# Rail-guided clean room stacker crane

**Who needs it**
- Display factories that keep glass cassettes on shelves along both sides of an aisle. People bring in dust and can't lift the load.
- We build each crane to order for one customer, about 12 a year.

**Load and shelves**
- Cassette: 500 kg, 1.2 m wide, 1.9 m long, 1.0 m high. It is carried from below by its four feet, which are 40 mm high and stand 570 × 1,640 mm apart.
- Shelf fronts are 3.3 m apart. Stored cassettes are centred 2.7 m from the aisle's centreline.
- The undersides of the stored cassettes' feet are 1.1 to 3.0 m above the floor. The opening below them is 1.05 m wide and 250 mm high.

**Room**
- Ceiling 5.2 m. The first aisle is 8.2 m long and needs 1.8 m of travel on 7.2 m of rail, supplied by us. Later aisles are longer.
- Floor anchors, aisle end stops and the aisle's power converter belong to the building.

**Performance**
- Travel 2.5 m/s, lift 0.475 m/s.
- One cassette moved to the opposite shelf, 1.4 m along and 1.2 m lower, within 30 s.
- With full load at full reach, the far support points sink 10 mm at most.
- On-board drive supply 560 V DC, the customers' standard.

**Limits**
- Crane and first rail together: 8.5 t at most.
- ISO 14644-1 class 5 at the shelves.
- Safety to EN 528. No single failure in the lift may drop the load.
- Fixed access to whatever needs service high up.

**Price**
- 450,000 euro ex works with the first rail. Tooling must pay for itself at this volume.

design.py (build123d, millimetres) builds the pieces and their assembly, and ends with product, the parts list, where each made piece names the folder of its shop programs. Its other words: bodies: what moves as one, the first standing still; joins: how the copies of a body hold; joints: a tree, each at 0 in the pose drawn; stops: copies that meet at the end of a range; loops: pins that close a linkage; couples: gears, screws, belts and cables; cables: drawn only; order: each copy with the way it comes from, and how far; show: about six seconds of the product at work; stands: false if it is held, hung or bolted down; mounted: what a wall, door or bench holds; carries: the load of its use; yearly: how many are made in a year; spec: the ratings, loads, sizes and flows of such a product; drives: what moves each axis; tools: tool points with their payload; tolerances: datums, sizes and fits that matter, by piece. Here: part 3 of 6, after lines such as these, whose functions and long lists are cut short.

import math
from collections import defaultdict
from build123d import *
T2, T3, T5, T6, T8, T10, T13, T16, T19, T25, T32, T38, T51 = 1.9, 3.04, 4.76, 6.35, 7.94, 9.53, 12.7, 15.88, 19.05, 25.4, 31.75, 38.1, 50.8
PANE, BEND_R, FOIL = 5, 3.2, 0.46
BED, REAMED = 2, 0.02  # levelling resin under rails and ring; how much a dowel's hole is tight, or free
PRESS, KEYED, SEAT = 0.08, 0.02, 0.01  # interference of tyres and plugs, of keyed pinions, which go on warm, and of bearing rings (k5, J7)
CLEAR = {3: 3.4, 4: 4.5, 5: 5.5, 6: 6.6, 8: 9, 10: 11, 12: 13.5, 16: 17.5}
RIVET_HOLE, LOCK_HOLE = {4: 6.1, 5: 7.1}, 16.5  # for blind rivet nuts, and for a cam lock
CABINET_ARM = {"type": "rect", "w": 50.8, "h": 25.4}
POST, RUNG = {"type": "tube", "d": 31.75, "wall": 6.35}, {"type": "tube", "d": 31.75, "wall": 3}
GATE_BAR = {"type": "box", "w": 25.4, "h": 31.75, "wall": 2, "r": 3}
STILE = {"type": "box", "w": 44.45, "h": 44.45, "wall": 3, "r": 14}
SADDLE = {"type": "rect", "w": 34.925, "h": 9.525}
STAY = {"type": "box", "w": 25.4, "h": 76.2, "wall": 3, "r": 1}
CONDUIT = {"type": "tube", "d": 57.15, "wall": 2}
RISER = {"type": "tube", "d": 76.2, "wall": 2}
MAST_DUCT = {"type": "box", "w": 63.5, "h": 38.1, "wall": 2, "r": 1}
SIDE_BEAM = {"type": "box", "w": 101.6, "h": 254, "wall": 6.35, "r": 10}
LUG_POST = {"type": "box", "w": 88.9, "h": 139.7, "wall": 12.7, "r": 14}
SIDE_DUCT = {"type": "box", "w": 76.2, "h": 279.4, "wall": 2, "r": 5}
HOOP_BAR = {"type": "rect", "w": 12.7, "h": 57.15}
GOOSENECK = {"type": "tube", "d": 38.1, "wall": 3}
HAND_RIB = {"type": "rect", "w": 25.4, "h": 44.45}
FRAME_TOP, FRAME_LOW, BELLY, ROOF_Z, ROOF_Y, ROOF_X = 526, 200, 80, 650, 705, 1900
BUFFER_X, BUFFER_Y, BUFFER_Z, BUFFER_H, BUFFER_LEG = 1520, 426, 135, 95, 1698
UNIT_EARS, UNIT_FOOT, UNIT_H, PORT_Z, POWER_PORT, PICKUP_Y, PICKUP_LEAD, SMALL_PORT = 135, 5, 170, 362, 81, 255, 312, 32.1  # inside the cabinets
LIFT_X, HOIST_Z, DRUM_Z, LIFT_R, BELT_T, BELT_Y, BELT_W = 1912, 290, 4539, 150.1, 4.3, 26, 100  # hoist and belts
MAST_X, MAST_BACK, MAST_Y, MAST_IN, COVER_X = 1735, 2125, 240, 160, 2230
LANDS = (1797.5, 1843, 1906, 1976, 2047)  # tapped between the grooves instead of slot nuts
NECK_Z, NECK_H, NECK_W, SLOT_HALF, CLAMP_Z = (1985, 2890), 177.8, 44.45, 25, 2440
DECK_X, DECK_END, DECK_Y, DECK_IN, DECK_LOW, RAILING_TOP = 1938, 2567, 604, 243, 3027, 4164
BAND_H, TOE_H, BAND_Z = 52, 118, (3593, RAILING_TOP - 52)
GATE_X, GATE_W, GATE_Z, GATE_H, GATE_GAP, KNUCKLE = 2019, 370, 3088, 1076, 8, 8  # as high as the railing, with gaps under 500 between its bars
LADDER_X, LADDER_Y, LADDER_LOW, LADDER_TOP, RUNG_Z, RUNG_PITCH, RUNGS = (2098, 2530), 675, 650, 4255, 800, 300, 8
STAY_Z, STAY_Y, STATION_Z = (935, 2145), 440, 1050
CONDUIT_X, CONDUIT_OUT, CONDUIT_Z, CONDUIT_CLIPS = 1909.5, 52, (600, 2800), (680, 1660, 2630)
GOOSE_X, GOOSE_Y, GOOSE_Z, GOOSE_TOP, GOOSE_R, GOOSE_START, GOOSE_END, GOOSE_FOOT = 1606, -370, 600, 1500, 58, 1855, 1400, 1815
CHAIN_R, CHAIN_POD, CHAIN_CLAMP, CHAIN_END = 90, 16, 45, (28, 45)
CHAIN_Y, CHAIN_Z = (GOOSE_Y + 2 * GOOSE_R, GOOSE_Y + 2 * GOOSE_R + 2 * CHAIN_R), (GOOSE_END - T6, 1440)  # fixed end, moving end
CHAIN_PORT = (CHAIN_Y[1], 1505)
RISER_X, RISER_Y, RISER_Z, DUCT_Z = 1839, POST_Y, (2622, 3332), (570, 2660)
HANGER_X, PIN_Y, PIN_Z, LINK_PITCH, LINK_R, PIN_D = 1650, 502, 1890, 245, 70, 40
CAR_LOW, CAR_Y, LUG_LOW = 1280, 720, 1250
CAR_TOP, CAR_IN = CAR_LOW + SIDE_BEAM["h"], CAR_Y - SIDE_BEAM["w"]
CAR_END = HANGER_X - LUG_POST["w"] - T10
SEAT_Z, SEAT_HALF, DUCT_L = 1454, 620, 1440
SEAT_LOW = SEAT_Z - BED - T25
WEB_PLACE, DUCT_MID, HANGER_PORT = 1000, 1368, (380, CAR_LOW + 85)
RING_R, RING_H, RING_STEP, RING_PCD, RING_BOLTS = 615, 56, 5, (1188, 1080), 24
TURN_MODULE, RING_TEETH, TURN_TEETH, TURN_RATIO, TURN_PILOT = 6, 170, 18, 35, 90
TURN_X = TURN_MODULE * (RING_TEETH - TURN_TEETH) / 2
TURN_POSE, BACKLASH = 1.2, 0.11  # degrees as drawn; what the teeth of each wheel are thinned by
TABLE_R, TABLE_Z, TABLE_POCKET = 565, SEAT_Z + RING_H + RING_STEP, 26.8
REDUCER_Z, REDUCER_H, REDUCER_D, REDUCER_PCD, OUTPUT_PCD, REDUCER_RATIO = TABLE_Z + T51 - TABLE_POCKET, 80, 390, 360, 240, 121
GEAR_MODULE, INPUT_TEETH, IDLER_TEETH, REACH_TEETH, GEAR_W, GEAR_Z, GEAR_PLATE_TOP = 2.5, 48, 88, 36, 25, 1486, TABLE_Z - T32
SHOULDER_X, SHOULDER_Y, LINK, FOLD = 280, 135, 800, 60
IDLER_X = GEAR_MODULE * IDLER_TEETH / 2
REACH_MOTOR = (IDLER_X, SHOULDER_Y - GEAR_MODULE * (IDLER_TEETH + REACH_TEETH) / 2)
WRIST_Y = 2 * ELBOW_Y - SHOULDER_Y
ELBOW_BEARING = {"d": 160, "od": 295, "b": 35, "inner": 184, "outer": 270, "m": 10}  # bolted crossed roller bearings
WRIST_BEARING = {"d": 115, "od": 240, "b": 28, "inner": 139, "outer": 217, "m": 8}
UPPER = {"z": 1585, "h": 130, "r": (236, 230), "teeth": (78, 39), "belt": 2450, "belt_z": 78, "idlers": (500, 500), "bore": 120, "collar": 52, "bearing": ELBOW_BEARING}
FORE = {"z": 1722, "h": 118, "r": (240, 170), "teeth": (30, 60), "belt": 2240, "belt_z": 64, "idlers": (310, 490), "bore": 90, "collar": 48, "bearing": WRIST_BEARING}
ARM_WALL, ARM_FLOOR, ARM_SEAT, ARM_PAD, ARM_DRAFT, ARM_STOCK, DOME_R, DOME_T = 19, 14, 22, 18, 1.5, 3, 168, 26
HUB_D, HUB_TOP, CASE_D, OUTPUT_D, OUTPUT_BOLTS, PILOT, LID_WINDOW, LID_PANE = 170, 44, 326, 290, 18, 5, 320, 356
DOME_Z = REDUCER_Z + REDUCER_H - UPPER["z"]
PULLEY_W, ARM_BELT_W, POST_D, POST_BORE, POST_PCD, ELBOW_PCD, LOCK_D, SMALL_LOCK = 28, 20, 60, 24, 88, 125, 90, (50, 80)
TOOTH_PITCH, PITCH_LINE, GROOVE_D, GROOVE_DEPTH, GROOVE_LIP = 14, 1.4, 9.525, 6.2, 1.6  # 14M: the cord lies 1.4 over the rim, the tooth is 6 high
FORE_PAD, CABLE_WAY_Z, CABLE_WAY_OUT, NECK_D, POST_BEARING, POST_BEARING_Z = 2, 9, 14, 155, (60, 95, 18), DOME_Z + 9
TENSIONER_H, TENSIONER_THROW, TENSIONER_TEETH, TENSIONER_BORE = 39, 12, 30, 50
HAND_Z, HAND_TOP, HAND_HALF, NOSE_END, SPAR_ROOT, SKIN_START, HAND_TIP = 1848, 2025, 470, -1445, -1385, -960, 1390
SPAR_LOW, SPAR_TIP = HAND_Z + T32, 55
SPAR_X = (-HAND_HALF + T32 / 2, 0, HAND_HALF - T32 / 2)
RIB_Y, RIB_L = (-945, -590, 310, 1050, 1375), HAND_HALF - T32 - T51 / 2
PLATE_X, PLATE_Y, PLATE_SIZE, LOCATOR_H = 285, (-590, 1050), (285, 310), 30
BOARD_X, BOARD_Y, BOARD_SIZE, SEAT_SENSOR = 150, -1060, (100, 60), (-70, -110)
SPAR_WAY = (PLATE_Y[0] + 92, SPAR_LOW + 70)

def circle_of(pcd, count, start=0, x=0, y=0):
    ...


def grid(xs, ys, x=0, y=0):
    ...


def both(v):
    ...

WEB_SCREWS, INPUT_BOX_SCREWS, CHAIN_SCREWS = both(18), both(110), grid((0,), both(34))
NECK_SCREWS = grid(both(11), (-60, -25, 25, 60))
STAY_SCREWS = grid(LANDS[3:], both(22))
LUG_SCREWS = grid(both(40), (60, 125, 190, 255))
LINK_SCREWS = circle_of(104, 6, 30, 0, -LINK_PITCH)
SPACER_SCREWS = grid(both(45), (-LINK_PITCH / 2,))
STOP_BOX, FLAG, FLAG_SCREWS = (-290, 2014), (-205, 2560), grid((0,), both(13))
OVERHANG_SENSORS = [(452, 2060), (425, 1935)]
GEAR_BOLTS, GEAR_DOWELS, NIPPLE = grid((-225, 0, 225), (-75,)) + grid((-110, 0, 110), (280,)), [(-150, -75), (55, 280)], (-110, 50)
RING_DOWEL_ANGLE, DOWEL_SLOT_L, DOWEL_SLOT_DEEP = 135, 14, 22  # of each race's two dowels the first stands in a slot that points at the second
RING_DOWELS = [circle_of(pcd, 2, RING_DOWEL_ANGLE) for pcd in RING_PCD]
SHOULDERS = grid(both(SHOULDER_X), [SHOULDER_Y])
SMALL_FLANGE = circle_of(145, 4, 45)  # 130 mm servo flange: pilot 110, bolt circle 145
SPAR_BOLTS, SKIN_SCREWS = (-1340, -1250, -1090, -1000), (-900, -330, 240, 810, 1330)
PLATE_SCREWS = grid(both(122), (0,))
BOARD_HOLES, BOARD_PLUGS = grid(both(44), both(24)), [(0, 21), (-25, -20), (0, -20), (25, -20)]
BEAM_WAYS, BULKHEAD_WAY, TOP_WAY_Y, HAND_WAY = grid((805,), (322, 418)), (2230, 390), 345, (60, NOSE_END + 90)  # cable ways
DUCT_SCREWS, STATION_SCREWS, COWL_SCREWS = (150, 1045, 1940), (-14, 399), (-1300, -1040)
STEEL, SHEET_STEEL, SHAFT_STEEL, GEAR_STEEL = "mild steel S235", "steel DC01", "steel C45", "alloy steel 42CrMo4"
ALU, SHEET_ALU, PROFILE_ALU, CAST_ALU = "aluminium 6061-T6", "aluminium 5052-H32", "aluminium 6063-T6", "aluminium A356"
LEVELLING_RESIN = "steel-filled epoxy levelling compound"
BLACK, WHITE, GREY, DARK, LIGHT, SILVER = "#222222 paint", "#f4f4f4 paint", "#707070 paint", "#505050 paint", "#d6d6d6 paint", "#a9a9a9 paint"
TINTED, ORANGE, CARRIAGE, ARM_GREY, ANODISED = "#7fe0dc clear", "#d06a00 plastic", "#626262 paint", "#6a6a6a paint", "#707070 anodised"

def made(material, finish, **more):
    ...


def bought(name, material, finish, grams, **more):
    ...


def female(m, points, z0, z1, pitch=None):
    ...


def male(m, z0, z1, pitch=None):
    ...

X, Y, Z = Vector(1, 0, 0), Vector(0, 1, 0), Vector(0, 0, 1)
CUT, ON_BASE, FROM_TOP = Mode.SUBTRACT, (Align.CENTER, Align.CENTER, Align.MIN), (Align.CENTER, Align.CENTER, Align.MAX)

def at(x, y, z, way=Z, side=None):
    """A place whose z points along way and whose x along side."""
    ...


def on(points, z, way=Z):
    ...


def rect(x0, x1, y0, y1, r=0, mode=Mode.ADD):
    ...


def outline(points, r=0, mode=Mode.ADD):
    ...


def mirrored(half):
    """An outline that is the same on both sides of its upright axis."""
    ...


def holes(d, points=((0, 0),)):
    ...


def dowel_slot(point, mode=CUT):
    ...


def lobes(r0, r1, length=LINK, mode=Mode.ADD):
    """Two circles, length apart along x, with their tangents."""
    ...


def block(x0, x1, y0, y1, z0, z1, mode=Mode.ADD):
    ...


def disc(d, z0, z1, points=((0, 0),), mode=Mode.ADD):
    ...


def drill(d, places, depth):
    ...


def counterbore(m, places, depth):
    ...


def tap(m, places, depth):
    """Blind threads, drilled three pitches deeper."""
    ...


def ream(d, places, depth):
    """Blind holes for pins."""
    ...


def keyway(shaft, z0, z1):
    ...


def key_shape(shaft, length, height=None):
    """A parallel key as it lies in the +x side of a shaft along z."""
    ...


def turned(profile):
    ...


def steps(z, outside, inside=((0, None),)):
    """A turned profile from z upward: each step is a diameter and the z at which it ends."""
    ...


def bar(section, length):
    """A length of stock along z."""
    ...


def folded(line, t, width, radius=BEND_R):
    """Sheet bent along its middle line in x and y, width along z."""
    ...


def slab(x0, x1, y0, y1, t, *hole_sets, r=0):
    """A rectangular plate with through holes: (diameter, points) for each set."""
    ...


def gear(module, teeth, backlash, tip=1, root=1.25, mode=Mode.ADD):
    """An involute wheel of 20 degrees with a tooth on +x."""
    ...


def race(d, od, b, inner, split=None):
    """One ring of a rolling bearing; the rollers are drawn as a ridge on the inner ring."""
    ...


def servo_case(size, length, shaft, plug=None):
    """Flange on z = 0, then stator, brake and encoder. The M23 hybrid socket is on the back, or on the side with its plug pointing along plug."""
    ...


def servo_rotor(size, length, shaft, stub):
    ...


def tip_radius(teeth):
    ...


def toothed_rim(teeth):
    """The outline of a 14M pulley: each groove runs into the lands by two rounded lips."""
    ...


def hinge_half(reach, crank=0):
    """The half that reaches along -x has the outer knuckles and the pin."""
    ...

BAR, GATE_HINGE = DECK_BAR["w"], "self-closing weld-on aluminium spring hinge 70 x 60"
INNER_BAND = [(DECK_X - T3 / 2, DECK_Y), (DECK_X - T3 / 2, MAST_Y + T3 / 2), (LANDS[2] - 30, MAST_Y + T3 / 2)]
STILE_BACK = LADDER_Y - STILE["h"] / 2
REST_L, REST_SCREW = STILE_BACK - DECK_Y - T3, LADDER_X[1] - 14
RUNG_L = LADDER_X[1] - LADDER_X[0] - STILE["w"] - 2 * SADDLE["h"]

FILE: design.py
def inner_band(height):
    with BuildPart() as p:
        add(folded(INNER_BAND, T3, height))
        drill(CLEAR[8], [at(LANDS[2], MAST_Y + T3, height / 2, Y)], T3)
    return p.part


@made(SHEET_ALU, "#858585 paint")
def make_inner_band():
    return inner_band(BAND_H)


@made(SHEET_ALU, "#858585 paint")
def make_inner_toe_board():
    return inner_band(TOE_H)


@made(PROFILE_ALU, "#e4e4e4 paint")
def make_gate_stile():
    return bar(GATE_BAR, GATE_H)


@made(PROFILE_ALU, "#e4e4e4 paint")
def make_gate_bar():
    return bar(GATE_BAR, GATE_W - 2 * GATE_BAR["w"])


@bought(GATE_HINGE, "aluminium", "aluminium", 45)
def make_gate_hinge():
    return hinge_half(-30)


@bought(GATE_HINGE, "aluminium", "aluminium", 28)
def make_gate_hinge_leaf():
    return hinge_half(30)


@made(SHEET_ALU, SILVER)
def make_gate_stop():  # over the gap at each hinge
    return slab(*both(30), *both(40), T5, r=5)


@made(SHEET_ALU, SILVER)
def make_switch_plate():
    return slab(-88, 13, *both(25), T13, (12, [(0, 0)]), r=5)


@bought("inductive safety sensor M12, 24 V, range 4, two outputs", "brass", "chrome", 30, threads=male(12, 0.5, T13))
def make_guard_switch():  # it senses the shut gate or door
    return turned(steps(0.5, [(12, T13), (17, T13 + 4), (11, 24)]))


@made(PROFILE_ALU, SILVER)
def make_ladder_stile():
    return bar(STILE, LADDER_TOP - LADDER_LOW)


@made(PROFILE_ALU, SILVER)
def make_station_stile():
    with BuildPart() as p:
        add(bar(STILE, LADDER_TOP - LADDER_LOW))
        drill(RIVET_HOLE[5], [at(STILE["w"] / 2, 0, STATION_Z + z - LADDER_LOW, X) for z in STATION_SCREWS], STILE["wall"])
    return p.part


@bought("push-on tube cap 44.5", "PVC", "#555555 plastic", 15)
def make_stile_cap():
    with BuildPart() as p:
        with BuildSketch(Plane.XY.offset(-18)):
            RectangleRounded(STILE["w"] + 6, STILE["h"] + 6, STILE["r"] + 3)
        extrude(amount=26)
        with BuildSketch():
            RectangleRounded(STILE["w"] - PRESS, STILE["h"] - PRESS, STILE["r"] - PRESS / 2)
        extrude(amount=-18, mode=CUT)
    return p.part


@made(PROFILE_ALU, DARK)
def make_ladder_rung():
    return bar(RUNG, RUNG_L)


@made(PROFILE_ALU, DARK)
def make_rung_saddle():
    return bar(SADDLE, 90)


@made(SHEET_ALU, LIGHT)
def make_stay_foot():
    return slab(1945, 2125, *both(40), T10, (CLEAR[10], STAY_SCREWS), r=4)


@made(PROFILE_ALU, LIGHT)
def make_long_stay():
    return bar(STAY, STILE_BACK - MAST_Y - T10)


@made(PROFILE_ALU, LIGHT)
def make_cross_stay():
    return bar(STAY, LADDER_X[1] - LADDER_X[0])


@made(PROFILE_ALU, LIGHT)
def make_short_stay():
    return bar(STAY, STILE_BACK - STAY_Y - STAY["w"])


@made(PROFILE_ALU, LIGHT)
def make_ladder_rest():
    with BuildPart() as p:
        add(bar(CABINET_ARM, REST_L))
        tap(8, on([(REST_SCREW - LADDER_X[1], 0)], REST_L), 20)
    return p.part


@bought("control station 24 V with display, three buttons, emergency stop and signal tower", "steel", WHITE, 4200)
def make_control_station():
    with BuildPart() as p:
        block(0, 95, -115, 12, 0, 385)
        fillet(p.edges().filter_by(Axis.Z), 5)
        block(0, 3, -12, 7, -25, 410)
        drill(CLEAR[5], [at(3, 0, z, X) for z in STATION_SCREWS], 3)
        block(92, 95, -100, -5, 285, 370, CUT)
        with Locations(*[at(95, y, z, X) for y, z in ((-52, 255), (-75, 215), (-29, 215), (-52, 135))]):
            Cylinder(12, 8, align=ON_BASE)
        with Locations(at(95, -52, 50, X)):
            Cylinder(32, 4, align=ON_BASE)
            Cylinder(12, 25, align=ON_BASE)
        with Locations(at(120, -52, 50, X)):
            Cylinder(21, 14, align=ON_BASE)
        disc(30, 385, 445, [(36, -60)])
        for z in (445, 520, 560, 600):
            disc(50, z, 650, [(36, -60)])
            disc(56, z, z + (72 if z == 445 else 37), [(36, -60)])
    return p.part


# =========================== Conduits on the right mast; left empty as spare ways, simplified ===========================
CONDUIT_HEAD = steps(0, [(76, 25), (100, 85)], [(CONDUIT["d"] + 0.3, 20), (50, None)])
RISER_HEAD = steps(0, [(88, 25), (100, 85)], [(RISER["d"] + 0.3, 20), (50, None)])


@made(PROFILE_ALU, BLACK)
def make_conduit():
    return bar(CONDUIT, CONDUIT_Z[1] - CONDUIT_Z[0])


@made(ALU, DARK)
def make_conduit_clip():
    with BuildPart() as p:
        with BuildSketch():
            rect(*both(80), 0, 14)
            rect(*both(44), 0, CONDUIT_OUT + 42, 10)
            holes(CONDUIT["d"] + 0.2, [(0, CONDUIT_OUT)])
        extrude(amount=T25)
        drill(CLEAR[8], [at(x - CONDUIT_X, 14, T25 / 2, Y) for x in (LANDS[1], LANDS[3])], 14)
    return p.part


@made(ALU, BLACK)
def make_conduit_head():
    return turned(CONDUIT_HEAD)


@made(PROFILE_ALU, BLACK)
def make_riser():
    return bar(RISER, RISER_Z[1] - RISER_Z[0])


@made(ALU, BLACK)
def make_riser_head():
    return turned(RISER_HEAD)


@made(PROFILE_ALU, SILVER)
def make_riser_arm():
    return bar(STAY, DECK_X - T3 - RISER_X - RISER["d"] / 2)


@made(PROFILE_ALU, "#bdbdbd paint")
def make_mast_duct():
    with BuildPart() as p:
        add(bar(MAST_DUCT, DUCT_Z[1] - DUCT_Z[0]))
        drill(CLEAR[6], [at(0, MAST_DUCT["h"] / 2, z, Y) for z in DUCT_SCREWS], MAST_DUCT["wall"])
        drill(13, [at(0, -MAST_DUCT["h"] / 2, z, -Y) for z in DUCT_SCREWS], MAST_DUCT["wall"])
    return p.part


@made(STEEL, BLACK)
def make_gooseneck():
    """It leads the carriage's cables up to the fixed end of their energy chain."""
    x, y = GOOSE_X, GOOSE_Y
    with BuildPart() as p:
        with BuildLine() as way:
            foot = Line((GOOSE_START, y, GOOSE_Z), (x + GOOSE_R, y, GOOSE_Z))
            rise = Line((x, y, GOOSE_Z + GOOSE_R), (x, y, GOOSE_TOP - GOOSE_R))
            mouth = Line((x, CHAIN_Y[0], GOOSE_TOP - GOOSE_R), (x, CHAIN_Y[0], GOOSE_END))
            TangentArc(foot @ 1, rise @ 0, tangent=-X)
            TangentArc(rise @ 1, mouth @ 0, tangent=Z)
        with BuildSketch(Plane(foot @ 0, Y, -X)):
            Circle(GOOSENECK["d"] / 2)
            holes(GOOSENECK["d"] - 2 * GOOSENECK["wall"])
        sweep(path=way.wire())
    return p.part


def chain_seat(back):
    return slab(-back, CHAIN_END[0], *both(CHAIN_END[1]), T6, (SMALL_PORT, [(0, 0)]), (6, CHAIN_SCREWS), r=5)


@made(STEEL, BLACK)
def make_chain_flange():
    return chain_seat(CHAIN_END[0])


@made(STEEL, CARRIAGE)
def make_chain_bracket():
    return chain_seat(GOOSE_X - CAR_END - T10)


@bought("end clamp with strain relief for a flat clean room energy chain 48 x 16", "aluminium", BLACK, 380)
def make_chain_clamp():
    half = 1.5 * CHAIN_POD + 0.5
    with BuildPart() as p:
        add(slab(*both(CHAIN_END[0]), *both(CHAIN_END[1]), CHAIN_CLAMP, (CLEAR[6], CHAIN_SCREWS), r=5))
        block(*both(half), *both(CHAIN_POD / 2 + 0.5), 0, CHAIN_CLAMP, CUT)
        block(*both(half), *both(21), CHAIN_POD, CHAIN_CLAMP, CUT)
    return p.part


@made(STEEL, BLACK)
def make_gooseneck_stand():
    height = GOOSE_Z - FRAME_TOP - T13
    with BuildPart() as p:
        with BuildSketch():
            Circle(45)
            rect(-45, 45, -height, 0)
            holes(GOOSENECK["d"] + 0.2)
        extrude(amount=T25)
    return p.part


# =========================== Hangers and links ===========================
FORK_PLAY = {"right": T3, "left": FOIL}  # on each side of a tongue: the left forks locate the carriage, the right ones let it float
BUSH_D, BUSH_L = 44, 30


def pin_grip(end):
    return 2 * (T32 + FORK_PLAY[end]) + T38 + 0.8


def pin_profile(end):
    grip = pin_grip(end)
    return steps(-grip - 7, [(PIN_D - 0.05, -grip - 2.15), (37.5, -grip), (PIN_D - 0.05, 0), (95, 8)])


@made(ALU, LIGHT)
def make_hanger():
    with BuildPart() as p:
        with BuildSketch():
            outline(mirrored([(PIN_Y + 105, PIN_Z - 68), (0, 3065)]), 68)
            for s in (1, -1):
                outline([(s * 62, 2110), (s * 440, 2010), (s * 62, 2800)], 22, CUT)
                outline([(s * 62, 1890), (s * 415, 1890), (s * 415, 1945), (s * 62, 2040)], 22, CUT)
            holes(BUSH_D, grid(both(PIN_Y), [PIN_Z]))
            holes(5, grid(both(30), (0,), *STOP_BOX) + [(FLAG[0], FLAG[1] + z) for _, z in FLAG_SCREWS] + OVERHANG_SENSORS)
        extrude(amount=T38)
        counterbore(10, on([(y, level + z) for level in NECK_Z for y, z in NECK_SCREWS], T38), T38)
    return p.part


@made(ALU, LIGHT)
def make_swing_link():
    with BuildPart() as p:
        with BuildSketch():
            with Locations((0, -LINK_PITCH / 2)):
                SlotCenterToCenter(LINK_PITCH, 2 * LINK_R, rotation=90)
            holes(PIN_D, [(0, 0), (0, -LINK_PITCH)])
            holes(CLEAR[5], grid([LINK_R - 9], range(0, -LINK_PITCH - 1, -35)))
        extrude(amount=T32)
        counterbore(8, on(SPACER_SCREWS, T32), T32)
    return p.part


@made(ALU, LIGHT)
def make_fixed_link():
    with BuildPart() as p:
        with BuildSketch():
            Circle(LINK_R)
            outline(mirrored([(LINK_R - 30, -LINK_PITCH - 85), (LINK_R, -LINK_PITCH - 55), (LINK_R, 0)]))
            holes(PIN_D)
            holes(70, [(0, -LINK_PITCH)])
        extrude(amount=T32)
        counterbore(8, on(LINK_SCREWS + SPACER_SCREWS, T32), T32)
    return p.part


@made(ALU, LIGHT)
def make_link_spacer():
    return slab(*both(LINK_R - 2), -LINK_PITCH / 2 - 42, -LINK_PITCH / 2 + 42, T38, (8, SPACER_SCREWS), r=3)


@made(SHEET_ALU, "aluminium")
def make_swing_shim():
    return slab(*both(LINK_R - 2), -LINK_PITCH / 2 - 42, -LINK_PITCH / 2 + 42, FORK_PLAY["right"], (CLEAR[8], SPACER_SCREWS), r=3)


@made(SHEET_ALU, "aluminium")
def make_fixed_shim():  # over spacer and lug
    return slab(*both(LINK_R - 2), -LINK_PITCH - 62, -LINK_PITCH / 2 + 42, FORK_PLAY["left"], (CLEAR[8], SPACER_SCREWS + LINK_SCREWS), (70, [(0, -LINK_PITCH)]), r=15)


@bought("PTFE-lined plain bush 40 x 44 x 30", "bronze", "bronze", 60)
def make_link_bush():
    return turned(steps((T38 - BUSH_L) / 2, [(BUSH_D + 0.05, (T38 + BUSH_L) / 2)], [(PIN_D, None)]))


@bought("cellular polyurethane ring 40 x 80 x 4", "foam", "#c8b878 plastic", 7)
def make_link_cushion():  # drawn squeezed; it gives 2 more, and keeps a floating fork from knocking
    return turned(steps(0, [(80, FORK_PLAY["right"])], [(PIN_D, None)]))


def lug(bore, taps):
    low = LUG_LOW - PIN_Z
    with BuildPart() as p:
        with BuildSketch():
            with Locations((0, -LINK_PITCH)):
                Circle(LINK_R)
            rect(*both(LINK_R), low, -LINK_PITCH)
            holes(bore, [(0, -LINK_PITCH)])
            if taps:
                holes(8, taps)
        extrude(amount=T38)
        counterbore(10, on([(y, low + z) for y, z in LUG_SCREWS], T38), T38)
    return p.part


@made(ALU, LIGHT)
def make_swing_lug():
    return lug(BUSH_D, [])


@made(ALU, LIGHT)
def make_fixed_lug():
    return lug(70, LINK_SCREWS)


@made(SHAFT_STEEL, "blackened steel")
def make_link_pin():
    return turned(pin_profile("left"))


@made(SHAFT_STEEL, "blackened steel")
def make_swing_pin():
    return turned(pin_profile("right"))


@bought("photoelectric sensor 24 V 1 W in a mounting block", "PBT", "#303030 plastic", 90)
def make_overhang_sensor():  # it looks across the aisle for a cassette that stands out of its shelf
    with BuildPart() as p:
        block(-12, 20, -12, 12, 0, 24)
        with Locations(at(20, 0, 13, X)):
            Cylinder(9, 75, align=ON_BASE)
        drill(CLEAR[5], on([(0, 0)], 24), 24)
    return p.part


LEVEL_FLAG = [(-85, 70), (-85, T3 / 2), (25, T3 / 2)]


@made(SHEET_ALU, LIGHT)
def make_level_flag():  # the mark from which the shelves' heights are taught
    with BuildPart() as p:
        add(folded(LEVEL_FLAG, T3, 50))
        drill(CLEAR[5], [at(0, T3, 25 + z, Y) for _, z in FLAG_SCREWS], T3)
    return p.part


@bought("emergency stop station with guard, two contacts 24 V", "PC", "#c8c8c8 plastic", 380)
def make_stop_station():
    with BuildPart() as p:
        block(*both(45), *both(55), 0, 75)
        fillet(p.edges().filter_by(Axis.Z), 6)
        disc(24, 75, 100)
        disc(42, 100, 115)
        drill(CLEAR[5], on(grid(both(30), (0,)), 75), 75)
        drill(11, on(grid(both(30), (0,)), 75), 70)
    return p.part


# =========================== Carriage ===========================
@made(STEEL, CARRIAGE)
def make_side_beam():
    return bar(SIDE_BEAM, 2 * CAR_END)


@made(STEEL, CARRIAGE)
def make_cross_web():
    return slab(*both(CAR_IN), CAR_LOW, CAR_TOP, T10, (100, grid((-420, -140, 140, 420), [CAR_LOW + 85])))


@made(STEEL, CARRIAGE)
def make_end_bulkhead():
    return slab(*both(CAR_Y), CAR_LOW, CAR_TOP, T10, (SMALL_PORT, [CHAIN_PORT, HANGER_PORT]))


@made(STEEL, CARRIAGE)
def make_lug_post():
    with BuildPart() as p:
        add(bar(LUG_POST, SIDE_BEAM["h"]))
        drill(10, [at(LUG_POST["w"] / 2, y, LUG_LOW - CAR_LOW + z, X) for y, z in LUG_SCREWS], LUG_POST["wall"])
    return p.part


@made(STEEL, CARRIAGE)
def make_strike_plate():
    return slab(BUFFER_X - 50, CAR_END, BUFFER_Y - 55, BUFFER_Y + 55, T19)

@made(STEEL, CARRIAGE)
def make_ring_seat():
    with BuildPart() as p:
        with BuildSketch():
            rect(*both(SEAT_HALF), *both(CAR_IN))
            holes(1000)
            rect(TURN_X - 86, SEAT_HALF, *both(CAR_IN))
            holes(12, circle_of(RING_PCD[0], RING_BOLTS, 7.5))
            dowel_slot(RING_DOWELS[0][0])
            holes(10 - REAMED, RING_DOWELS[0][1:])  # drilled and reamed through the ring once the mesh is set
            holes(TURN_PILOT, [(TURN_X, 0)])
            holes(8, [(TURN_X + x, y) for x, y in SMALL_FLANGE])
        extrude(amount=T25)
    return p.part


@bought(f"{LEVELLING_RESIN}, 0.9 kg", "epoxy", "#404040 plastic", 860)
def make_ring_bed():  # the ring is levelled on jacks, and the gap under it is filled before its screws are tightened
    with BuildPart() as p:
        with BuildSketch():
            Circle(RING_R)
            holes(2 * TABLE_R + 2)
            holes(CLEAR[12], circle_of(RING_PCD[0], RING_BOLTS, 7.5) + RING_DOWELS[0])
        extrude(amount=BED)
    return p.part


@made(STEEL, CARRIAGE)
def make_deck_quarter():  # four plates, as the laser's table is too small for one
    with BuildPart() as p:
        with BuildSketch():
            rect(0, CAR_END + T10, 0, CAR_Y - 8)
            rect(CAR_END, HANGER_X - 2, PIN_Y - 68, PIN_Y + 68)
            holes(2 * RING_R + 140)
            with Locations((1110, 430)):
                SlotOverall(110, 45, mode=CUT)  # for the lifting hook
        extrude(amount=T3)
    return p.part


CABLE_HOOP, HOOP_R = [(-312, CAR_TOP + T3), (-312, 2435), (-130, 2435), (-130, 2330)], 76


@made(STEEL, WHITE)
def make_cable_hoop():
    return folded(CABLE_HOOP, HOOP_BAR["w"], HOOP_BAR["h"], HOOP_R - HOOP_BAR["w"] / 2)


@made(STEEL, CARRIAGE)
def make_side_duct():
    return bar(SIDE_DUCT, DUCT_L)


@made(STEEL, CARRIAGE)
def make_duct_cap():
    return slab(*both(SIDE_DUCT["w"] / 2), *both(SIDE_DUCT["h"] / 2), T3, r=SIDE_DUCT["r"])


# =========================== Turn drive ===========================
SLEWING_RING = "sealed four-point slewing ring 1230 x 61, inner gear module 6, 170 teeth"
TURN_DRIVE = "planetary gearbox 35:1 with servo motor 400 V 2 kW 6.4 N m, brake and absolute encoder"
TURN_BOX, TURN_MOTOR, TURN_STUB, TURN_PINION_W, PINION_BORE = 130, 190, 81, 48, 32 - KEYED
TURN_PINION = steps(0, [(TURN_MODULE * (TURN_TEETH + 2), TURN_PINION_W)], [(PINION_BORE, None)])
TURN_MOTOR_PLACE = at(TURN_X, 0, SEAT_LOW - TURN_BOX, -Z, Y)


@bought(SLEWING_RING, "steel", WHITE, 70000)
def make_slewing_outer():
    r, mid = TABLE_R + 0.05, (RING_H + RING_STEP) / 2
    with BuildPart() as p:
        add(turned([(r, 0), (RING_R, 0), (RING_R, RING_H), (r, RING_H), (r, mid + 10), (r + 10, mid), (r, mid - 10)]))
        counterbore(12, on(circle_of(RING_PCD[0], RING_BOLTS, 7.5), RING_H), RING_H)
        drill(10 - REAMED, on(RING_DOWELS[0], RING_H), RING_H)
    return p.part


@bought(SLEWING_RING, "steel", "steel", 80000, threads=female(12, circle_of(RING_PCD[1], RING_BOLTS, 7.5), RING_H + RING_STEP, RING_H + RING_STEP - 26))
def make_slewing_inner():
    r, mid, top = TABLE_R, (RING_H + RING_STEP) / 2, RING_H + RING_STEP
    with BuildPart() as p:
        add(turned([(490, RING_STEP), (r, RING_STEP), (r, mid - 10), (r + 10, mid), (r, mid + 10), (r, top), (490, top)]))
        with BuildSketch():
            gear(TURN_MODULE, RING_TEETH, -BACKLASH, tip=1.25, root=0.85)
        extrude(amount=top, mode=CUT)
        drill(12, on(circle_of(RING_PCD[1], RING_BOLTS, 7.5), top), 26)
        ream(10 - REAMED, on(RING_DOWELS[1], top), 20)
    return p.part


@bought(TURN_DRIVE, "steel", SILVER, 9000)
def make_turn_gearbox():
    with BuildPart() as p:
        for z in (0, TURN_BOX - 14):
            with BuildSketch(Plane.XY.offset(z)):
                RectangleRounded(130, 130, 13 if z == 0 else 50)
            extrude(amount=14)
        disc(122, 0, TURN_BOX)
        disc(TURN_PILOT - 0.06, -15, 0)
        disc(40.06, -15, TURN_BOX, mode=CUT)
        disc(92, 19.95, 50.05, mode=CUT)
        drill(CLEAR[8], on(SMALL_FLANGE, 14), 14)
    return p.part


@bought(TURN_DRIVE, "steel", "steel", 2500)
def make_turn_output():
    with BuildPart() as p:
        add(turned(steps(-TURN_STUB, [(32, TURN_PINION_W - TURN_STUB), (40, 20), (90, 50)])))
        with Locations((0, 0, TURN_PINION_W / 2 - TURN_STUB)):
            add(key_shape(32, 40))
    return p.part


@bought(TURN_DRIVE, "aluminium", "#303030 paint", 7000)
def make_turn_motor():
    return servo_case(130, TURN_MOTOR, 22, -Z)


@bought(TURN_DRIVE, "steel", "steel", 2500)
def make_turn_rotor():
    return servo_rotor(130, TURN_MOTOR, 22, TURN_BOX - 50.05)


def spur(blank, module, teeth, width):
    with BuildPart() as p:
        with BuildSketch():
            gear(module, teeth, BACKLASH)
        extrude(amount=width)
        disc(module * (teeth - 4), 0, width, mode=CUT)
        add(turned(blank) & Solid.make_cylinder(module * (teeth - 4) / 2, width))
    return p.part


@made(GEAR_STEEL, "steel")
def make_turn_pinion():
    with BuildPart() as p:
        add(spur(TURN_PINION, TURN_MODULE, TURN_TEETH, TURN_PINION_W))
        keyway(32, 0, TURN_PINION_W)
    return p.part


@made(ALU, "#8c8c8c paint")
def make_turntable():
    with BuildPart() as p:
        with BuildSketch():
            Circle(TABLE_R)
            holes(CASE_D + 0.1, SHOULDERS)
            holes(10 + REAMED, RING_DOWELS[1][1:])
            holes(10 - REAMED, GEAR_DOWELS)
            holes(12, GEAR_BOLTS + [q for x, y in SHOULDERS for q in circle_of(REDUCER_PCD, 12, 15, x, y)])
        extrude(amount=T51)
        with BuildSketch():
            dowel_slot(RING_DOWELS[1][0], Mode.ADD)
        extrude(amount=DOWEL_SLOT_DEEP, mode=CUT)
        drill(REDUCER_D + 1, on(SHOULDERS, T51), TABLE_POCKET)
        counterbore(12, on(circle_of(RING_PCD[1], RING_BOLTS, 7.5), T51), T51)
    return p.part


# =========================== Reach drive ===========================
REDUCER = "hollow cycloidal reducer 121:1, 2550 N m, tilting moment 12700 N m, with centre gear"
REACH_SERVO, REACH_MOTOR_L = "servo motor 400 V 3 kW 9.55 N m with shaft seal, brake and absolute encoder", 230
IDLER_BEARING, IDLER_BORE = "sealed double-row ball bearing 3205, 25 x 52 x 20.6", (52 - SEAT, 20.6)
GEAR_PLATE_Z = GEAR_PLATE_TOP - T19
REACH_PINION = steps(0, [(GEAR_MODULE * (REACH_TEETH + 2), GEAR_W)], [(PINION_BORE, None)])
IDLER_GEAR = steps(0, [(GEAR_MODULE * (IDLER_TEETH + 2), GEAR_W)], [IDLER_BORE, (46, None)])
IDLER_SEAT = GEAR_Z - GEAR_PLATE_TOP
IDLER_PIN = steps(-T19 + 1, [(25.06, 0), (33, IDLER_SEAT), (25 + SEAT, IDLER_SEAT + 20.6)])


@bought(REDUCER, "steel", "steel", 39000)
def make_reducer_case():
    with BuildPart() as p:
        add(turned(steps(TABLE_Z - REDUCER_Z, [(CASE_D, 0), (REDUCER_D, 16), (CASE_D, REDUCER_H - 6)], [(86.06, 6), (110, 16.1), (86.06, 24), (OUTPUT_D + 0.06, 40), (308, 60.1), (OUTPUT_D + 0.06, None)])))
        drill(CLEAR[12], on(circle_of(REDUCER_PCD, 12, 15), 16), 16)
    return p.part


@bought(REDUCER, "steel", "steel", 27000, threads=female(12, circle_of(OUTPUT_PCD, OUTPUT_BOLTS), REDUCER_H, REDUCER_H - 22))
def make_reducer_output():
    with BuildPart() as p:
        add(turned(steps(25, [(OUTPUT_D, 40.05), (306, 60.05), (OUTPUT_D, REDUCER_H), (119.94, REDUCER_H + PILOT)], [(70, None)])))
        drill(12, on(circle_of(OUTPUT_PCD, OUTPUT_BOLTS), REDUCER_H), 22)
    return p.part


@bought(REDUCER, "steel", "steel", 2800)
def make_reducer_input():
    low = GEAR_Z - REDUCER_Z
    with BuildPart() as p:
        add(turned(steps(low + 5, [(86, 6.05), (108, 16.05), (86, 24.95)], [(70, None)])))
        with BuildSketch(Plane.XY.offset(low)):
            gear(GEAR_MODULE, INPUT_TEETH, BACKLASH)
            holes(70)
        extrude(amount=GEAR_W)
    return p.part


@bought(REACH_SERVO, "aluminium", "#303030 paint", 9500)
def make_reach_motor():
    with BuildPart() as p:
        add(servo_case(130, REACH_MOTOR_L, 36, -X))
        add(turned(steps(-5, [(109.94, 1)], [(60, None)])))
        drill(CLEAR[8], on(SMALL_FLANGE, 14), 14)
    return p.part


@bought(REACH_SERVO, "steel", "steel", 3500)
def make_reach_rotor():
    shoulder = GEAR_Z - GEAR_PLATE_Z
    with BuildPart() as p:
        add(servo_rotor(130, REACH_MOTOR_L, 36, shoulder))
        disc(32, -shoulder - GEAR_W, -shoulder)
        with Locations((0, 0, -shoulder - GEAR_W / 2)):
            add(key_shape(32, 22))
    return p.part


@made(GEAR_STEEL, "steel")
def make_reach_pinion():
    with BuildPart() as p:
        add(spur(REACH_PINION, GEAR_MODULE, REACH_TEETH, GEAR_W))
        keyway(32, 0, GEAR_W)
    return p.part


@made(GEAR_STEEL, "steel")
def make_idler_gear():
    return spur(IDLER_GEAR, GEAR_MODULE, IDLER_TEETH, GEAR_W)


@made(SHAFT_STEEL, "steel")
def make_idler_pin():
    return turned(IDLER_PIN)


@bought(IDLER_BEARING, "bearing steel", "ground steel", 100)
def make_idler_bearing_outer():
    return race(25, 52, 20.6, False)


@bought(IDLER_BEARING, "bearing steel", "ground steel", 80)
def make_idler_bearing_inner():
    return race(25, 52, 20.6, True)


def gear_case_plan():
    outline(mirrored([(245, -105), (385, 95), (365, 200), (135, 300)]), 30)
    Circle(TURN_X - TURN_MODULE * (TURN_TEETH + 2) / 2 - 5, mode=Mode.INTERSECT)  # it swings past the turn pinion
    holes(CLEAR[12], GEAR_BOLTS)
    holes(10 + REAMED, GEAR_DOWELS)


@made(ALU, "aluminium")
def make_gear_case():  # set on flange sealant between table and gear plate, it shuts the five gears in with the reducers' grease
    wheels = ((INPUT_TEETH, SHOULDERS), (IDLER_TEETH, grid(both(IDLER_X), [SHOULDER_Y])), (REACH_TEETH, [REACH_MOTOR]))
    with BuildPart() as p:
        with BuildSketch():
            gear_case_plan()
            for teeth, centres in wheels:
                for centre in centres:
                    holes(GEAR_MODULE * (teeth + 2) + 8, [centre])
        extrude(amount=T32)
    return p.part


@bought("grease nipple DIN 71412 A, M8", "steel", "zinc steel", 6, threads=male(8, 0, -8))
def make_grease_nipple():
    with BuildPart() as p:
        with BuildSketch():
            RegularPolygon(5.5, 6, major_radius=False)
        extrude(amount=4)
        add(turned(steps(-8, [(8, 1), (4.5, 7), (6.5, 11)])))
    return p.part


@made(ALU, "aluminium")
def make_gear_plate():
    with BuildPart() as p:
        with BuildSketch():
            gear_case_plan()
            holes(POST_D, SHOULDERS)
            holes(25, grid(both(IDLER_X), [SHOULDER_Y]))
            holes(110, [REACH_MOTOR])
            holes(8, [NIPPLE] + [(REACH_MOTOR[0] + x, REACH_MOTOR[1] + y) for x, y in SMALL_FLANGE])
            holes(10, [q for x, y in SHOULDERS for q in circle_of(POST_PCD, 6, 30, x, y)])
        extrude(amount=T19)
    return p.part


# =========================== Arm links: x from the inner joint to the outer ===========================
def belt_runs(link, idlers, out):
    """The four straight runs, anticlockwise, out from the toothed face."""
    (r0, r1), (far, near), r = (tip_radius(n) for n in link["teeth"]), idlers, tip_radius(TENSIONER_TEETH)
    wheels, runs = [(Vector(centre), radius + out) for centre, radius in (((0, 0), r0), (near, r), ((LINK, 0), r1), (far, r))], []
    for (a, ra), (b, rb) in zip(wheels, wheels[1:] + wheels[:1]):
        normal = (b - a).normalized().rotate(Axis.Z, -math.degrees(math.acos((ra - rb) / (b - a).length)))
        runs.append(Edge.make_line(a + normal * ra, b + normal * rb))
    return runs


def belt_loop(link, idlers, out):
    runs = belt_runs(link, idlers, out)
    wraps = [Edge.make_tangent_arc(a @ 1, a % 1, b @ 0) for a, b in zip(runs, runs[1:] + runs[:1])]
    return Wire([edge for pair in zip(runs, wraps) for edge in pair])


def tensioner_places(link):
    """A toothed idler inside each run presses it out until the cord's path is as long as the belt."""
    (r0, r1), low, high = (tip_radius(n) for n in link["teeth"]), 5, 90
    while high - low > 0.01:
        push = (low + high) / 2
        idlers = [(x, s * round(r0 + (r1 - r0) * x / LINK - tip_radius(TENSIONER_TEETH) + push, 1)) for x, s in zip(link["idlers"], (1, -1))]
        low, high = (push, high) if belt_loop(link, idlers, PITCH_LINE).length < link["belt"] else (low, push)
    return idlers


def tensioner_seat(link):
    return link["belt_z"] - TENSIONER_H


def along_walls(link, shares):
    """Points on the middle of both straight walls."""
    r0, r1 = (r - ARM_WALL / 2 - 0.5 for r in link["r"])
    c = (r0 - r1) / LINK
    return [(f * LINK + c * (r := r0 + (r1 - r0) * f), s * r * math.sqrt(1 - c * c)) for f in shares for s in (1, -1)]


def lid_screws(link):
    r0, r1 = (r - ARM_WALL / 2 - 0.5 for r in link["r"])
    return along_walls(link, [k / 9 for k in range(10)]) + circle_of(2 * r0, 12, 120)[:5] + circle_of(2 * r1, 12, -60, LINK)[:5]


def lid_dowels(link):
    return along_walls(link, (1 / 18, 1 / 2, 17 / 18))


def hub_face(link):
    """Diameter and height of the seat for the inner joint's screws."""
    return (OUTPUT_D, DOME_Z + DOME_T) if link is UPPER else (HUB_D, HUB_TOP)


def cast_flank(r, height):
    """Half the section of a boss, with 3 degrees of draft and a fillet at its foot."""
    foot = r + 0.05 * (height - 1.95)
    corners = [(foot, 0, 1.95), (r, 0, height), (0, 0, height), (0, 0, 0), (foot + 2.1, 0, 0)]
    edges = [Edge.make_line(a, b) for a, b in zip(corners, corners[1:])] + [Edge.make_three_point_arc(corners[-1], (foot + 0.67, 0, 0.56), corners[0])]
    return Face(Wire(edges))


def boss(r, height):
    add(Solid.revolve(cast_flank(r, height), 360, Axis.Z))


def arm_casting(link, stock=0):
    """The tub, drafted from the rim. Its floor is thick from wall to wall at both joints; stock lies on the faces that are machined all over."""
    (r0, r1), top, slope = link["r"], link["h"] - T16 + stock, math.tan(math.radians(ARM_DRAFT))
    with BuildPart() as p:
        with BuildSketch(Plane.XY.offset(top)):
            lobes(r0 + stock * slope, r1 + stock * slope)
        extrude(amount=-top, taper=ARM_DRAFT)
        fillet(p.edges().group_by(Axis.Z)[0], 5)
        with BuildSketch(Plane.XY.offset(top)):
            lobes(r0 - ARM_WALL + stock * slope, r1 - ARM_WALL + stock * slope)
        extrude(amount=ARM_FLOOR - top, taper=ARM_DRAFT, mode=CUT)
        fillet(p.edges().filter_by_position(Axis.Z, ARM_FLOOR - 0.1, ARM_FLOOR + 0.1), 6)
        with Locations((0, 0, ARM_FLOOR)):
            boss(r0 - 9, hub_face(link)[1] + ARM_STOCK - ARM_FLOOR)
        for x in (LINK, LINK - 30):
            with Locations((x, 0, ARM_FLOOR)):
                boss(r1 - 10, link["collar"] - ARM_FLOOR)
        with Locations(*on([(x + TENSIONER_THROW, y) for x, y in tensioner_places(link)], ARM_FLOOR)):
            boss(42, tensioner_seat(link) - ARM_FLOOR + stock)
        if link is UPPER:  # a dome over the reducer
            Cone(DOME_R + 2 * slope * DOME_Z, DOME_R, DOME_Z + 3, align=ON_BASE, mode=CUT)
            with Locations(at(0, 0, DOME_Z + 3, -Z)):
                boss(OUTPUT_D / 2, 3 + stock)
        else:  # a pad for the elbow pulley
            with Locations(at(0, 0, 0, -Z)):
                boss(HUB_D / 2, FORE_PAD + stock)
    return p.part


def arm_link(link):
    bearing, rim, (hub, face) = link["bearing"], link["h"] - T16, hub_face(link)
    way = bearing["od"] / 2 + CABLE_WAY_OUT
    with BuildPart() as p:
        add(arm_casting(link))
        tap(8, on(lid_screws(link), rim), 21)
        ream(8 - REAMED, on(lid_dowels(link), rim), 17)
        drill(hub, on([(0, 0)], face + ARM_STOCK), ARM_STOCK)
        drill(bearing["od"] + 8, on([(LINK, 0)], link["collar"]), link["collar"] - ARM_SEAT - PILOT)
        drill(bearing["od"] + 0.04, on([(LINK, 0)], ARM_SEAT + PILOT), PILOT)
        drill((bearing["d"] + bearing["od"]) / 2 + 16, on([(LINK, 0)], ARM_SEAT), ARM_SEAT - ARM_PAD)  # clears the inner ring
        with BuildSketch(Plane.XY.offset(link["collar"])):  # the sensor cable passes under the bearing
            with Locations((LINK - way / 2, 0)):
                SlotCenterToCenter(way, 22)
        extrude(amount=CABLE_WAY_Z - link["collar"], mode=CUT)
        drill(bearing["m"], on(circle_of(bearing["outer"], 12, 15, LINK), ARM_SEAT), ARM_SEAT)
        drill(12, on([(x + TENSIONER_THROW, y) for x, y in tensioner_places(link)], tensioner_seat(link)), tensioner_seat(link))
    return p.part


def breather_seat():
    """On the upper arm's drafted side."""
    (r0, r1), rim = UPPER["r"], UPPER["h"] - T16
    return Rot(0, 0, -math.degrees(math.asin((r0 - r1) / LINK))) * Pos(0, r0, rim) * Rot(-ARM_DRAFT, 0, 0) * at(190, 0, -50, Y)


@bought("breather with fine filter, M10", "stainless steel", "steel", 30, threads=male(10, 0, -12))
def make_breather():
    with BuildPart() as p:
        with BuildSketch():
            RegularPolygon(11, 6, major_radius=False)
        extrude(amount=10)
        add(turned(steps(-12, [(10, 1), (12, 28), (17, 40)])))
    return p.part


@made(CAST_ALU, ARM_GREY)
def make_upper_arm():
    with BuildPart() as p:
        add(arm_link(UPPER))
        drill(UPPER["bore"], on([(0, 0)], DOME_Z, -Z), PILOT + 1)
        drill(POST_BEARING[1] - 7, on([(0, 0)], DOME_Z + DOME_T), DOME_T)
        drill(POST_BEARING[1] - SEAT, on([(0, 0)], DOME_Z + DOME_T), DOME_Z + DOME_T - POST_BEARING_Z)
        drill(10, [breather_seat() * Pos(0, 0, 1)], ARM_WALL + 2)
        drill(CLEAR[12], on(circle_of(OUTPUT_PCD, OUTPUT_BOLTS), DOME_Z + DOME_T), DOME_T)
        drill(10, on(circle_of(POST_PCD, 6, 30, LINK), ARM_PAD), ARM_PAD)
    return p.part


@made(CAST_ALU, ARM_GREY)
def make_forearm():
    with BuildPart() as p:
        add(arm_link(FORE))
        drill(FORE["bore"], on([(0, 0)], HUB_TOP), HUB_TOP + FORE_PAD)
        drill(CLEAR[12], on(circle_of(ELBOW_PCD, 12, 15), HUB_TOP), HUB_TOP + FORE_PAD)
    return p.part


def bolt_ring(m, pcd, count, start, t):
    """Steel under a circle of screw heads, which would sink into aluminium."""
    with BuildPart() as p:
        with BuildSketch():
            Circle(pcd / 2 + 1.5 * m)
            holes(pcd - 3 * m)
            holes(CLEAR[m], circle_of(pcd, count, start))
        extrude(amount=t)
    return p.part


@made(SHAFT_STEEL, "blackened steel")
def make_shoulder_ring():
    return bolt_ring(12, OUTPUT_PCD, OUTPUT_BOLTS, 0, T5)


@made(SHAFT_STEEL, "blackened steel")
def make_elbow_ring():
    return bolt_ring(12, ELBOW_PCD, 12, 15, T6)


@made(SHAFT_STEEL, "blackened steel")
def make_wrist_ring():
    return bolt_ring(8, WRIST_BEARING["inner"], 12, 15, T5)


PANE_SCREWS = circle_of((LID_WINDOW + LID_PANE) / 2, 4, 45)


def arm_lid(link):  # screwed and dowelled, it closes the link to a torsion box; clear over the fixed pulley only
    with BuildPart() as p:
        with BuildSketch():
            lobes(*link["r"])
            holes(LID_WINDOW)
            holes(NECK_D + 3, [(LINK, 0)])
            holes(8 + REAMED, lid_dowels(link))
            holes(5, PANE_SCREWS)
        extrude(amount=T16)
        drill(LID_PANE + 1, on([(0, 0)], T16), PANE)
        counterbore(8, on(lid_screws(link), T16), T16)
    return p.part


@made("acrylic", "clear")
def make_lid_pane():
    with BuildPart() as p:
        with BuildSketch():
            Circle(LID_PANE / 2)
            holes(CLEAR[5], PANE_SCREWS)
        extrude(amount=PANE)
    return p.part


@made(ALU, ARM_GREY)
def make_upper_arm_lid():
    return arm_lid(UPPER)


@made(ALU, ARM_GREY)
def make_forearm_lid():
    return arm_lid(FORE)


def crossed_roller(size, inner):
    with BuildPart() as p:
        add(race(size["d"], size["od"], size["b"], inner))
        if inner:
            drill(size["m"], on(circle_of(size["inner"], 12, 15), size["b"]), size["b"])
        else:
            counterbore(size["m"], on(circle_of(size["outer"], 12, 15), size["b"]), size["b"])
    return p.part


ELBOW_UNIT, WRIST_UNIT = "bolted crossed roller bearing 160 x 295 x 35, static 173 kN", "bolted crossed roller bearing 115 x 240 x 28, static 135 kN"


@bought(ELBOW_UNIT, "bearing steel", "ground steel", 6546)
def make_elbow_bearing_outer():
    return crossed_roller(ELBOW_BEARING, False)


@bought(ELBOW_UNIT, "bearing steel", "ground steel", 4854, threads=female(10, circle_of(ELBOW_BEARING["inner"], 12, 15), ELBOW_BEARING["b"], 0))
def make_elbow_bearing_inner():
    return crossed_roller(ELBOW_BEARING, True)


@bought(WRIST_UNIT, "bearing steel", "ground steel", 4000)
def make_wrist_bearing_outer():
    return crossed_roller(WRIST_BEARING, False)


@bought(WRIST_UNIT, "bearing steel", "ground steel", 2800, threads=female(8, circle_of(WRIST_BEARING["inner"], 12, 15), WRIST_BEARING["b"], 0))
def make_wrist_bearing_inner():
    return crossed_roller(WRIST_BEARING, True)


POST_UNIT = "sealed ball bearing 6012, 60 x 95 x 18"  # right under the shoulder pulley, it takes the belt's pull


@bought(POST_UNIT, "bearing steel", "ground steel", 230)
def make_post_bearing_outer():
    return race(*POST_BEARING, False)


@bought(POST_UNIT, "bearing steel", "ground steel", 190)
def make_post_bearing_inner():
    return race(*POST_BEARING, True)


def pulley_blank(teeth):
    """The rim is turned over size, and lands and grooves are milled in one pass."""
    return round(2 * tip_radius(teeth) + 1.2, 1)


FLANGE_Z, WRIST_FOOT = ARM_SEAT + ELBOW_BEARING["b"], ARM_SEAT + WRIST_BEARING["b"]  # above each link's underside
FLANGE_T = UPPER["belt_z"] - FLANGE_Z
ELBOW_PULLEY_H, WRIST_PULLEY_H, WRIST_TEETH_Z = FORE["z"] - FORE_PAD - UPPER["z"] - UPPER["belt_z"], HAND_Z - FORE["z"] - WRIST_FOOT, FORE["belt_z"] - WRIST_FOOT
ELBOW_FLANGE = steps(-PILOT, [(ELBOW_BEARING["d"] - 0.06, 0), (210, FLANGE_T)], [(70, FLANGE_T - PILOT - 1), (90, None)])
SHOULDER_PULLEY = steps(0, [(pulley_blank(UPPER["teeth"][0]), PULLEY_W)], [(LOCK_D, None)])
ELBOW_PULLEY = steps(-PILOT, [(89.94, 0), (pulley_blank(UPPER["teeth"][1]), PULLEY_W), (NECK_D, ELBOW_PULLEY_H), (89.94, ELBOW_PULLEY_H + 8)], [(70, None)])
FOREARM_PULLEY = steps(0, [(pulley_blank(FORE["teeth"][0]), PULLEY_W)], [(SMALL_LOCK[1], None)])
PULLEY_HOLES = circle_of(100, 4)  # for clamping on the mill
WRIST_PULLEY = steps(-5, [(WRIST_BEARING["d"] - 0.06, 0), (160, WRIST_TEETH_Z), (pulley_blank(FORE["teeth"][1]), WRIST_TEETH_Z + PULLEY_W), (NECK_D, WRIST_PULLEY_H), (69.94, WRIST_PULLEY_H + 8)], [(50, None)])
SHOULDER_POST = steps(-12, [(110, 0), (POST_D - 0.03, UPPER["z"] + UPPER["belt_z"] + PULLEY_W - GEAR_PLATE_Z)], [(POST_BORE, None)])
ELBOW_POST_STEP = FORE["z"] + FORE["belt_z"] - UPPER["z"] - ARM_PAD
ELBOW_POST = steps(0, [(110, 12), (POST_D, ELBOW_POST_STEP), (SMALL_LOCK[0] - 0.03, ELBOW_POST_STEP + PULLEY_W)], [(POST_BORE, None)])


def pulley(profile, teeth, z=0):
    with BuildPart() as p:
        add(turned(profile))
        with BuildSketch(Plane.XY.offset(z)):
            Circle(tip_radius(teeth) + 1)
            add(toothed_rim(teeth), mode=CUT)
        extrude(amount=PULLEY_W, mode=CUT)
    return p.part


@made(ALU, "aluminium")
def make_shoulder_pulley():
    with BuildPart() as p:
        add(pulley(SHOULDER_PULLEY, UPPER["teeth"][0]))
        drill(40, on(circle_of(260, 12), PULLEY_W), PULLEY_W)
        drill(22, on(circle_of(170, 12, 15), PULLEY_W), PULLEY_W)
    return p.part


@made(ALU, "aluminium")
def make_elbow_pulley():
    with BuildPart() as p:
        add(pulley(ELBOW_PULLEY, UPPER["teeth"][1]))
        drill(CLEAR[12], on(circle_of(ELBOW_PCD, 12, 15), ELBOW_PULLEY_H), ELBOW_PULLEY_H)
    return p.part


@made(GEAR_STEEL, "steel")
def make_forearm_pulley():  # steel, as its thin hub bears the locking assembly
    with BuildPart() as p:
        add(pulley(FOREARM_PULLEY, FORE["teeth"][0]))
        drill(CLEAR[5], on(PULLEY_HOLES, PULLEY_W), PULLEY_W)
    return p.part


@made(ALU, "aluminium")
def make_wrist_pulley():
    with BuildPart() as p:
        add(pulley(WRIST_PULLEY, FORE["teeth"][1], WRIST_TEETH_Z))
        drill(CLEAR[8], on(circle_of(WRIST_BEARING["inner"], 12, 15), WRIST_PULLEY_H), WRIST_PULLEY_H)
    return p.part


@made("aluminium 7075-T6", "aluminium")
def make_elbow_flange():
    with BuildPart() as p:
        add(turned(ELBOW_FLANGE))
        counterbore(10, on(circle_of(ELBOW_BEARING["inner"], 12, 15), FLANGE_T), FLANGE_T)
        drill(12, on(circle_of(ELBOW_PCD, 12, 15), FLANGE_T), FLANGE_T + 5)
    return p.part


@made(GEAR_STEEL, "steel")
def make_shoulder_post():
    with BuildPart() as p:
        add(turned(SHOULDER_POST))
        drill(CLEAR[10], on(circle_of(POST_PCD, 6, 30), 0), 12)
    return p.part


@made(GEAR_STEEL, "steel")
def make_elbow_post():
    with BuildPart() as p:
        add(turned(ELBOW_POST))
        drill(CLEAR[10], on(circle_of(POST_PCD, 6, 30), 12), 12)
    return p.part


def locking_assembly(shaft, hub, screws):  # drawn tightened
    with BuildPart() as p:
        add(turned(steps(0, [(hub + PRESS, PULLEY_W)], [(shaft - 0.03 - PRESS, None)])))
        disc(12, PULLEY_W, PULLEY_W + 7, circle_of((shaft + hub) / 2, screws, 180 / screws))
    return p.part


@bought("keyless locking assembly 60 x 90, clamping, 2400 N m", "steel", "blackened steel", 620)
def make_locking_assembly():
    return locking_assembly(POST_D, LOCK_D, 12)


@bought("keyless locking assembly 50 x 80, clamping, 1700 N m", "steel", "blackened steel", 500)
def make_small_locking_assembly():
    return locking_assembly(*SMALL_LOCK, 10)


def arm_belt(link):
    idlers = tensioner_places(link)
    with BuildPart() as p:
        with BuildSketch():
            add(Face(belt_loop(link, idlers, BELT_T)))
            add(Face(belt_loop(link, idlers, 0)), mode=CUT)
            with Locations(*[run @ (along / run.length) for run in belt_runs(link, idlers, -1.5) for along in range(49, int(run.length) - 42, TOOTH_PITCH)]):
                Circle(4.5)  # teeth 6 high, on the free runs only
        extrude(amount=ARM_BELT_W)
    return p.part


@bought(f"carbon-cord timing belt 14M, {ARM_BELT_W} wide, {UPPER['belt']} long", "rubber", "black rubber", 390, flexible=True)
def make_upper_belt():
    return arm_belt(UPPER)


@bought(f"carbon-cord timing belt 14M, {ARM_BELT_W} wide, {FORE['belt']} long", "rubber", "black rubber", 355, flexible=True)
def make_fore_belt():
    return arm_belt(FORE)


TENSIONER_TOP = TENSIONER_H + PULLEY_W + 1
TENSIONER_POST = steps(0, [(58, TENSIONER_H), (TENSIONER_BORE + SEAT, TENSIONER_TOP)])


@made(SHAFT_STEEL, "steel")
def make_tensioner_post():  # a pin spanner turns it about its screw to tighten the belt
    with BuildPart() as p:
        add(turned(TENSIONER_POST))
        counterbore(12, on([(TENSIONER_THROW, 0)], TENSIONER_TOP), TENSIONER_TOP)
        ream(6.2, on(grid((-10,), both(13)), TENSIONER_TOP), 10)
    return p.part


@bought(f"flanged idler pulley 14M, {TENSIONER_TEETH} teeth, for a belt {ARM_BELT_W} wide, on a sealed bearing of bore {TENSIONER_BORE}", "aluminium", "aluminium", 1200)
def make_tensioner_roller():  # rim and flanges turn with the belt; drawn in one piece and without teeth
    d = 2 * tip_radius(TENSIONER_TEETH)
    return turned(steps(0, [(60, 1), (d + 12, 3.5), (d, PULLEY_W - 3.5), (d + 12, PULLEY_W - 1), (60, PULLEY_W)], [(TENSIONER_BORE, None)]))


# =========================== Hand ===========================
NOSE = mirrored([(HAND_HALF, SKIN_START), (HAND_HALF, SPAR_ROOT), (205, NOSE_END)])
NOSE_SLOPE = (SPAR_ROOT - NOSE_END) / (HAND_HALF - 205)
NOSE_SCREWS, SENSOR_SCREWS = both(125), grid(both(28), [NOSE_END + 40])
APRON_H, LOCATOR = 92, mirrored([(48, 0), (48, 15), (32, LOCATOR_H)])


def nose_line(out):
    """Along the nose of the base plate, out in front of it."""
    bend = 205 + out * math.tan(math.atan(NOSE_SLOPE) / 2)
    return mirrored([(HAND_HALF - T32, NOSE_END - out + NOSE_SLOPE * (HAND_HALF - T32 - bend)), (bend, NOSE_END - out)])


@made(ALU, ARM_GREY)
def make_hand_base():
    with BuildPart() as p:
        with BuildSketch():
            outline(NOSE)
            for x in both(SHOULDER_X):
                holes(70, [(x, WRIST_Y)])
                holes(CLEAR[8], circle_of(WRIST_BEARING["inner"], 12, 15, x, WRIST_Y))
            holes(5, SENSOR_SCREWS)
            holes(14, [HAND_WAY])
        extrude(amount=T32)
        counterbore(12, on(grid(SPAR_X, SPAR_BOLTS), 0, -Z), T32)
        tap(3, on([(BOARD_X + x, BOARD_Y + y) for x, y in BOARD_HOLES], T32), 9)
        tap(5, [at(x, NOSE_END, T32 / 2, -Y) for x in NOSE_SCREWS], 12)
    return p.part


@made(ALU, "#8a8a8a paint")
def make_hand_spar():
    with BuildPart() as p:
        with BuildSketch():
            outline([(SPAR_ROOT, SPAR_LOW), (SKIN_START, SPAR_LOW), (-260, HAND_TOP - 100), (HAND_TIP, HAND_TOP - SPAR_TIP), (HAND_TIP, HAND_TOP), (SPAR_ROOT, HAND_TOP)])
        extrude(amount=T32)
        tap(12, [at(y, SPAR_LOW, T32 / 2, -Y) for y in SPAR_BOLTS], 30)
        tap(5, [at(y, HAND_TOP, T32 / 2, Y) for y in SKIN_SCREWS + COWL_SCREWS], 12)
    return p.part


@made(ALU, "#8a8a8a paint")
def make_middle_spar():  # thicker than the outer two, and deep for longer
    with BuildPart() as p:
        with BuildSketch():
            outline([(SPAR_ROOT, SPAR_LOW), (0, SPAR_LOW), (HAND_TIP, HAND_TOP - SPAR_TIP), (HAND_TIP, HAND_TOP), (SPAR_ROOT, HAND_TOP)])
            holes(14, [SPAR_WAY])
        extrude(amount=T51)
        tap(12, [at(y, SPAR_LOW, T51 / 2, -Y) for y in SPAR_BOLTS], 30)
        tap(5, [at(y, HAND_TOP, T51 / 2, Y) for y in SKIN_SCREWS], 12)
    return p.part


@made(ALU, "#8a8a8a paint")
def make_hand_rib():
    with BuildPart() as p:
        add(bar(HAND_RIB, RIB_L))
        tap(6, [at(0, HAND_RIB["h"] / 2, PLATE_X + x - T51 / 2, Y) for x, _ in PLATE_SCREWS], 16)
    return p.part
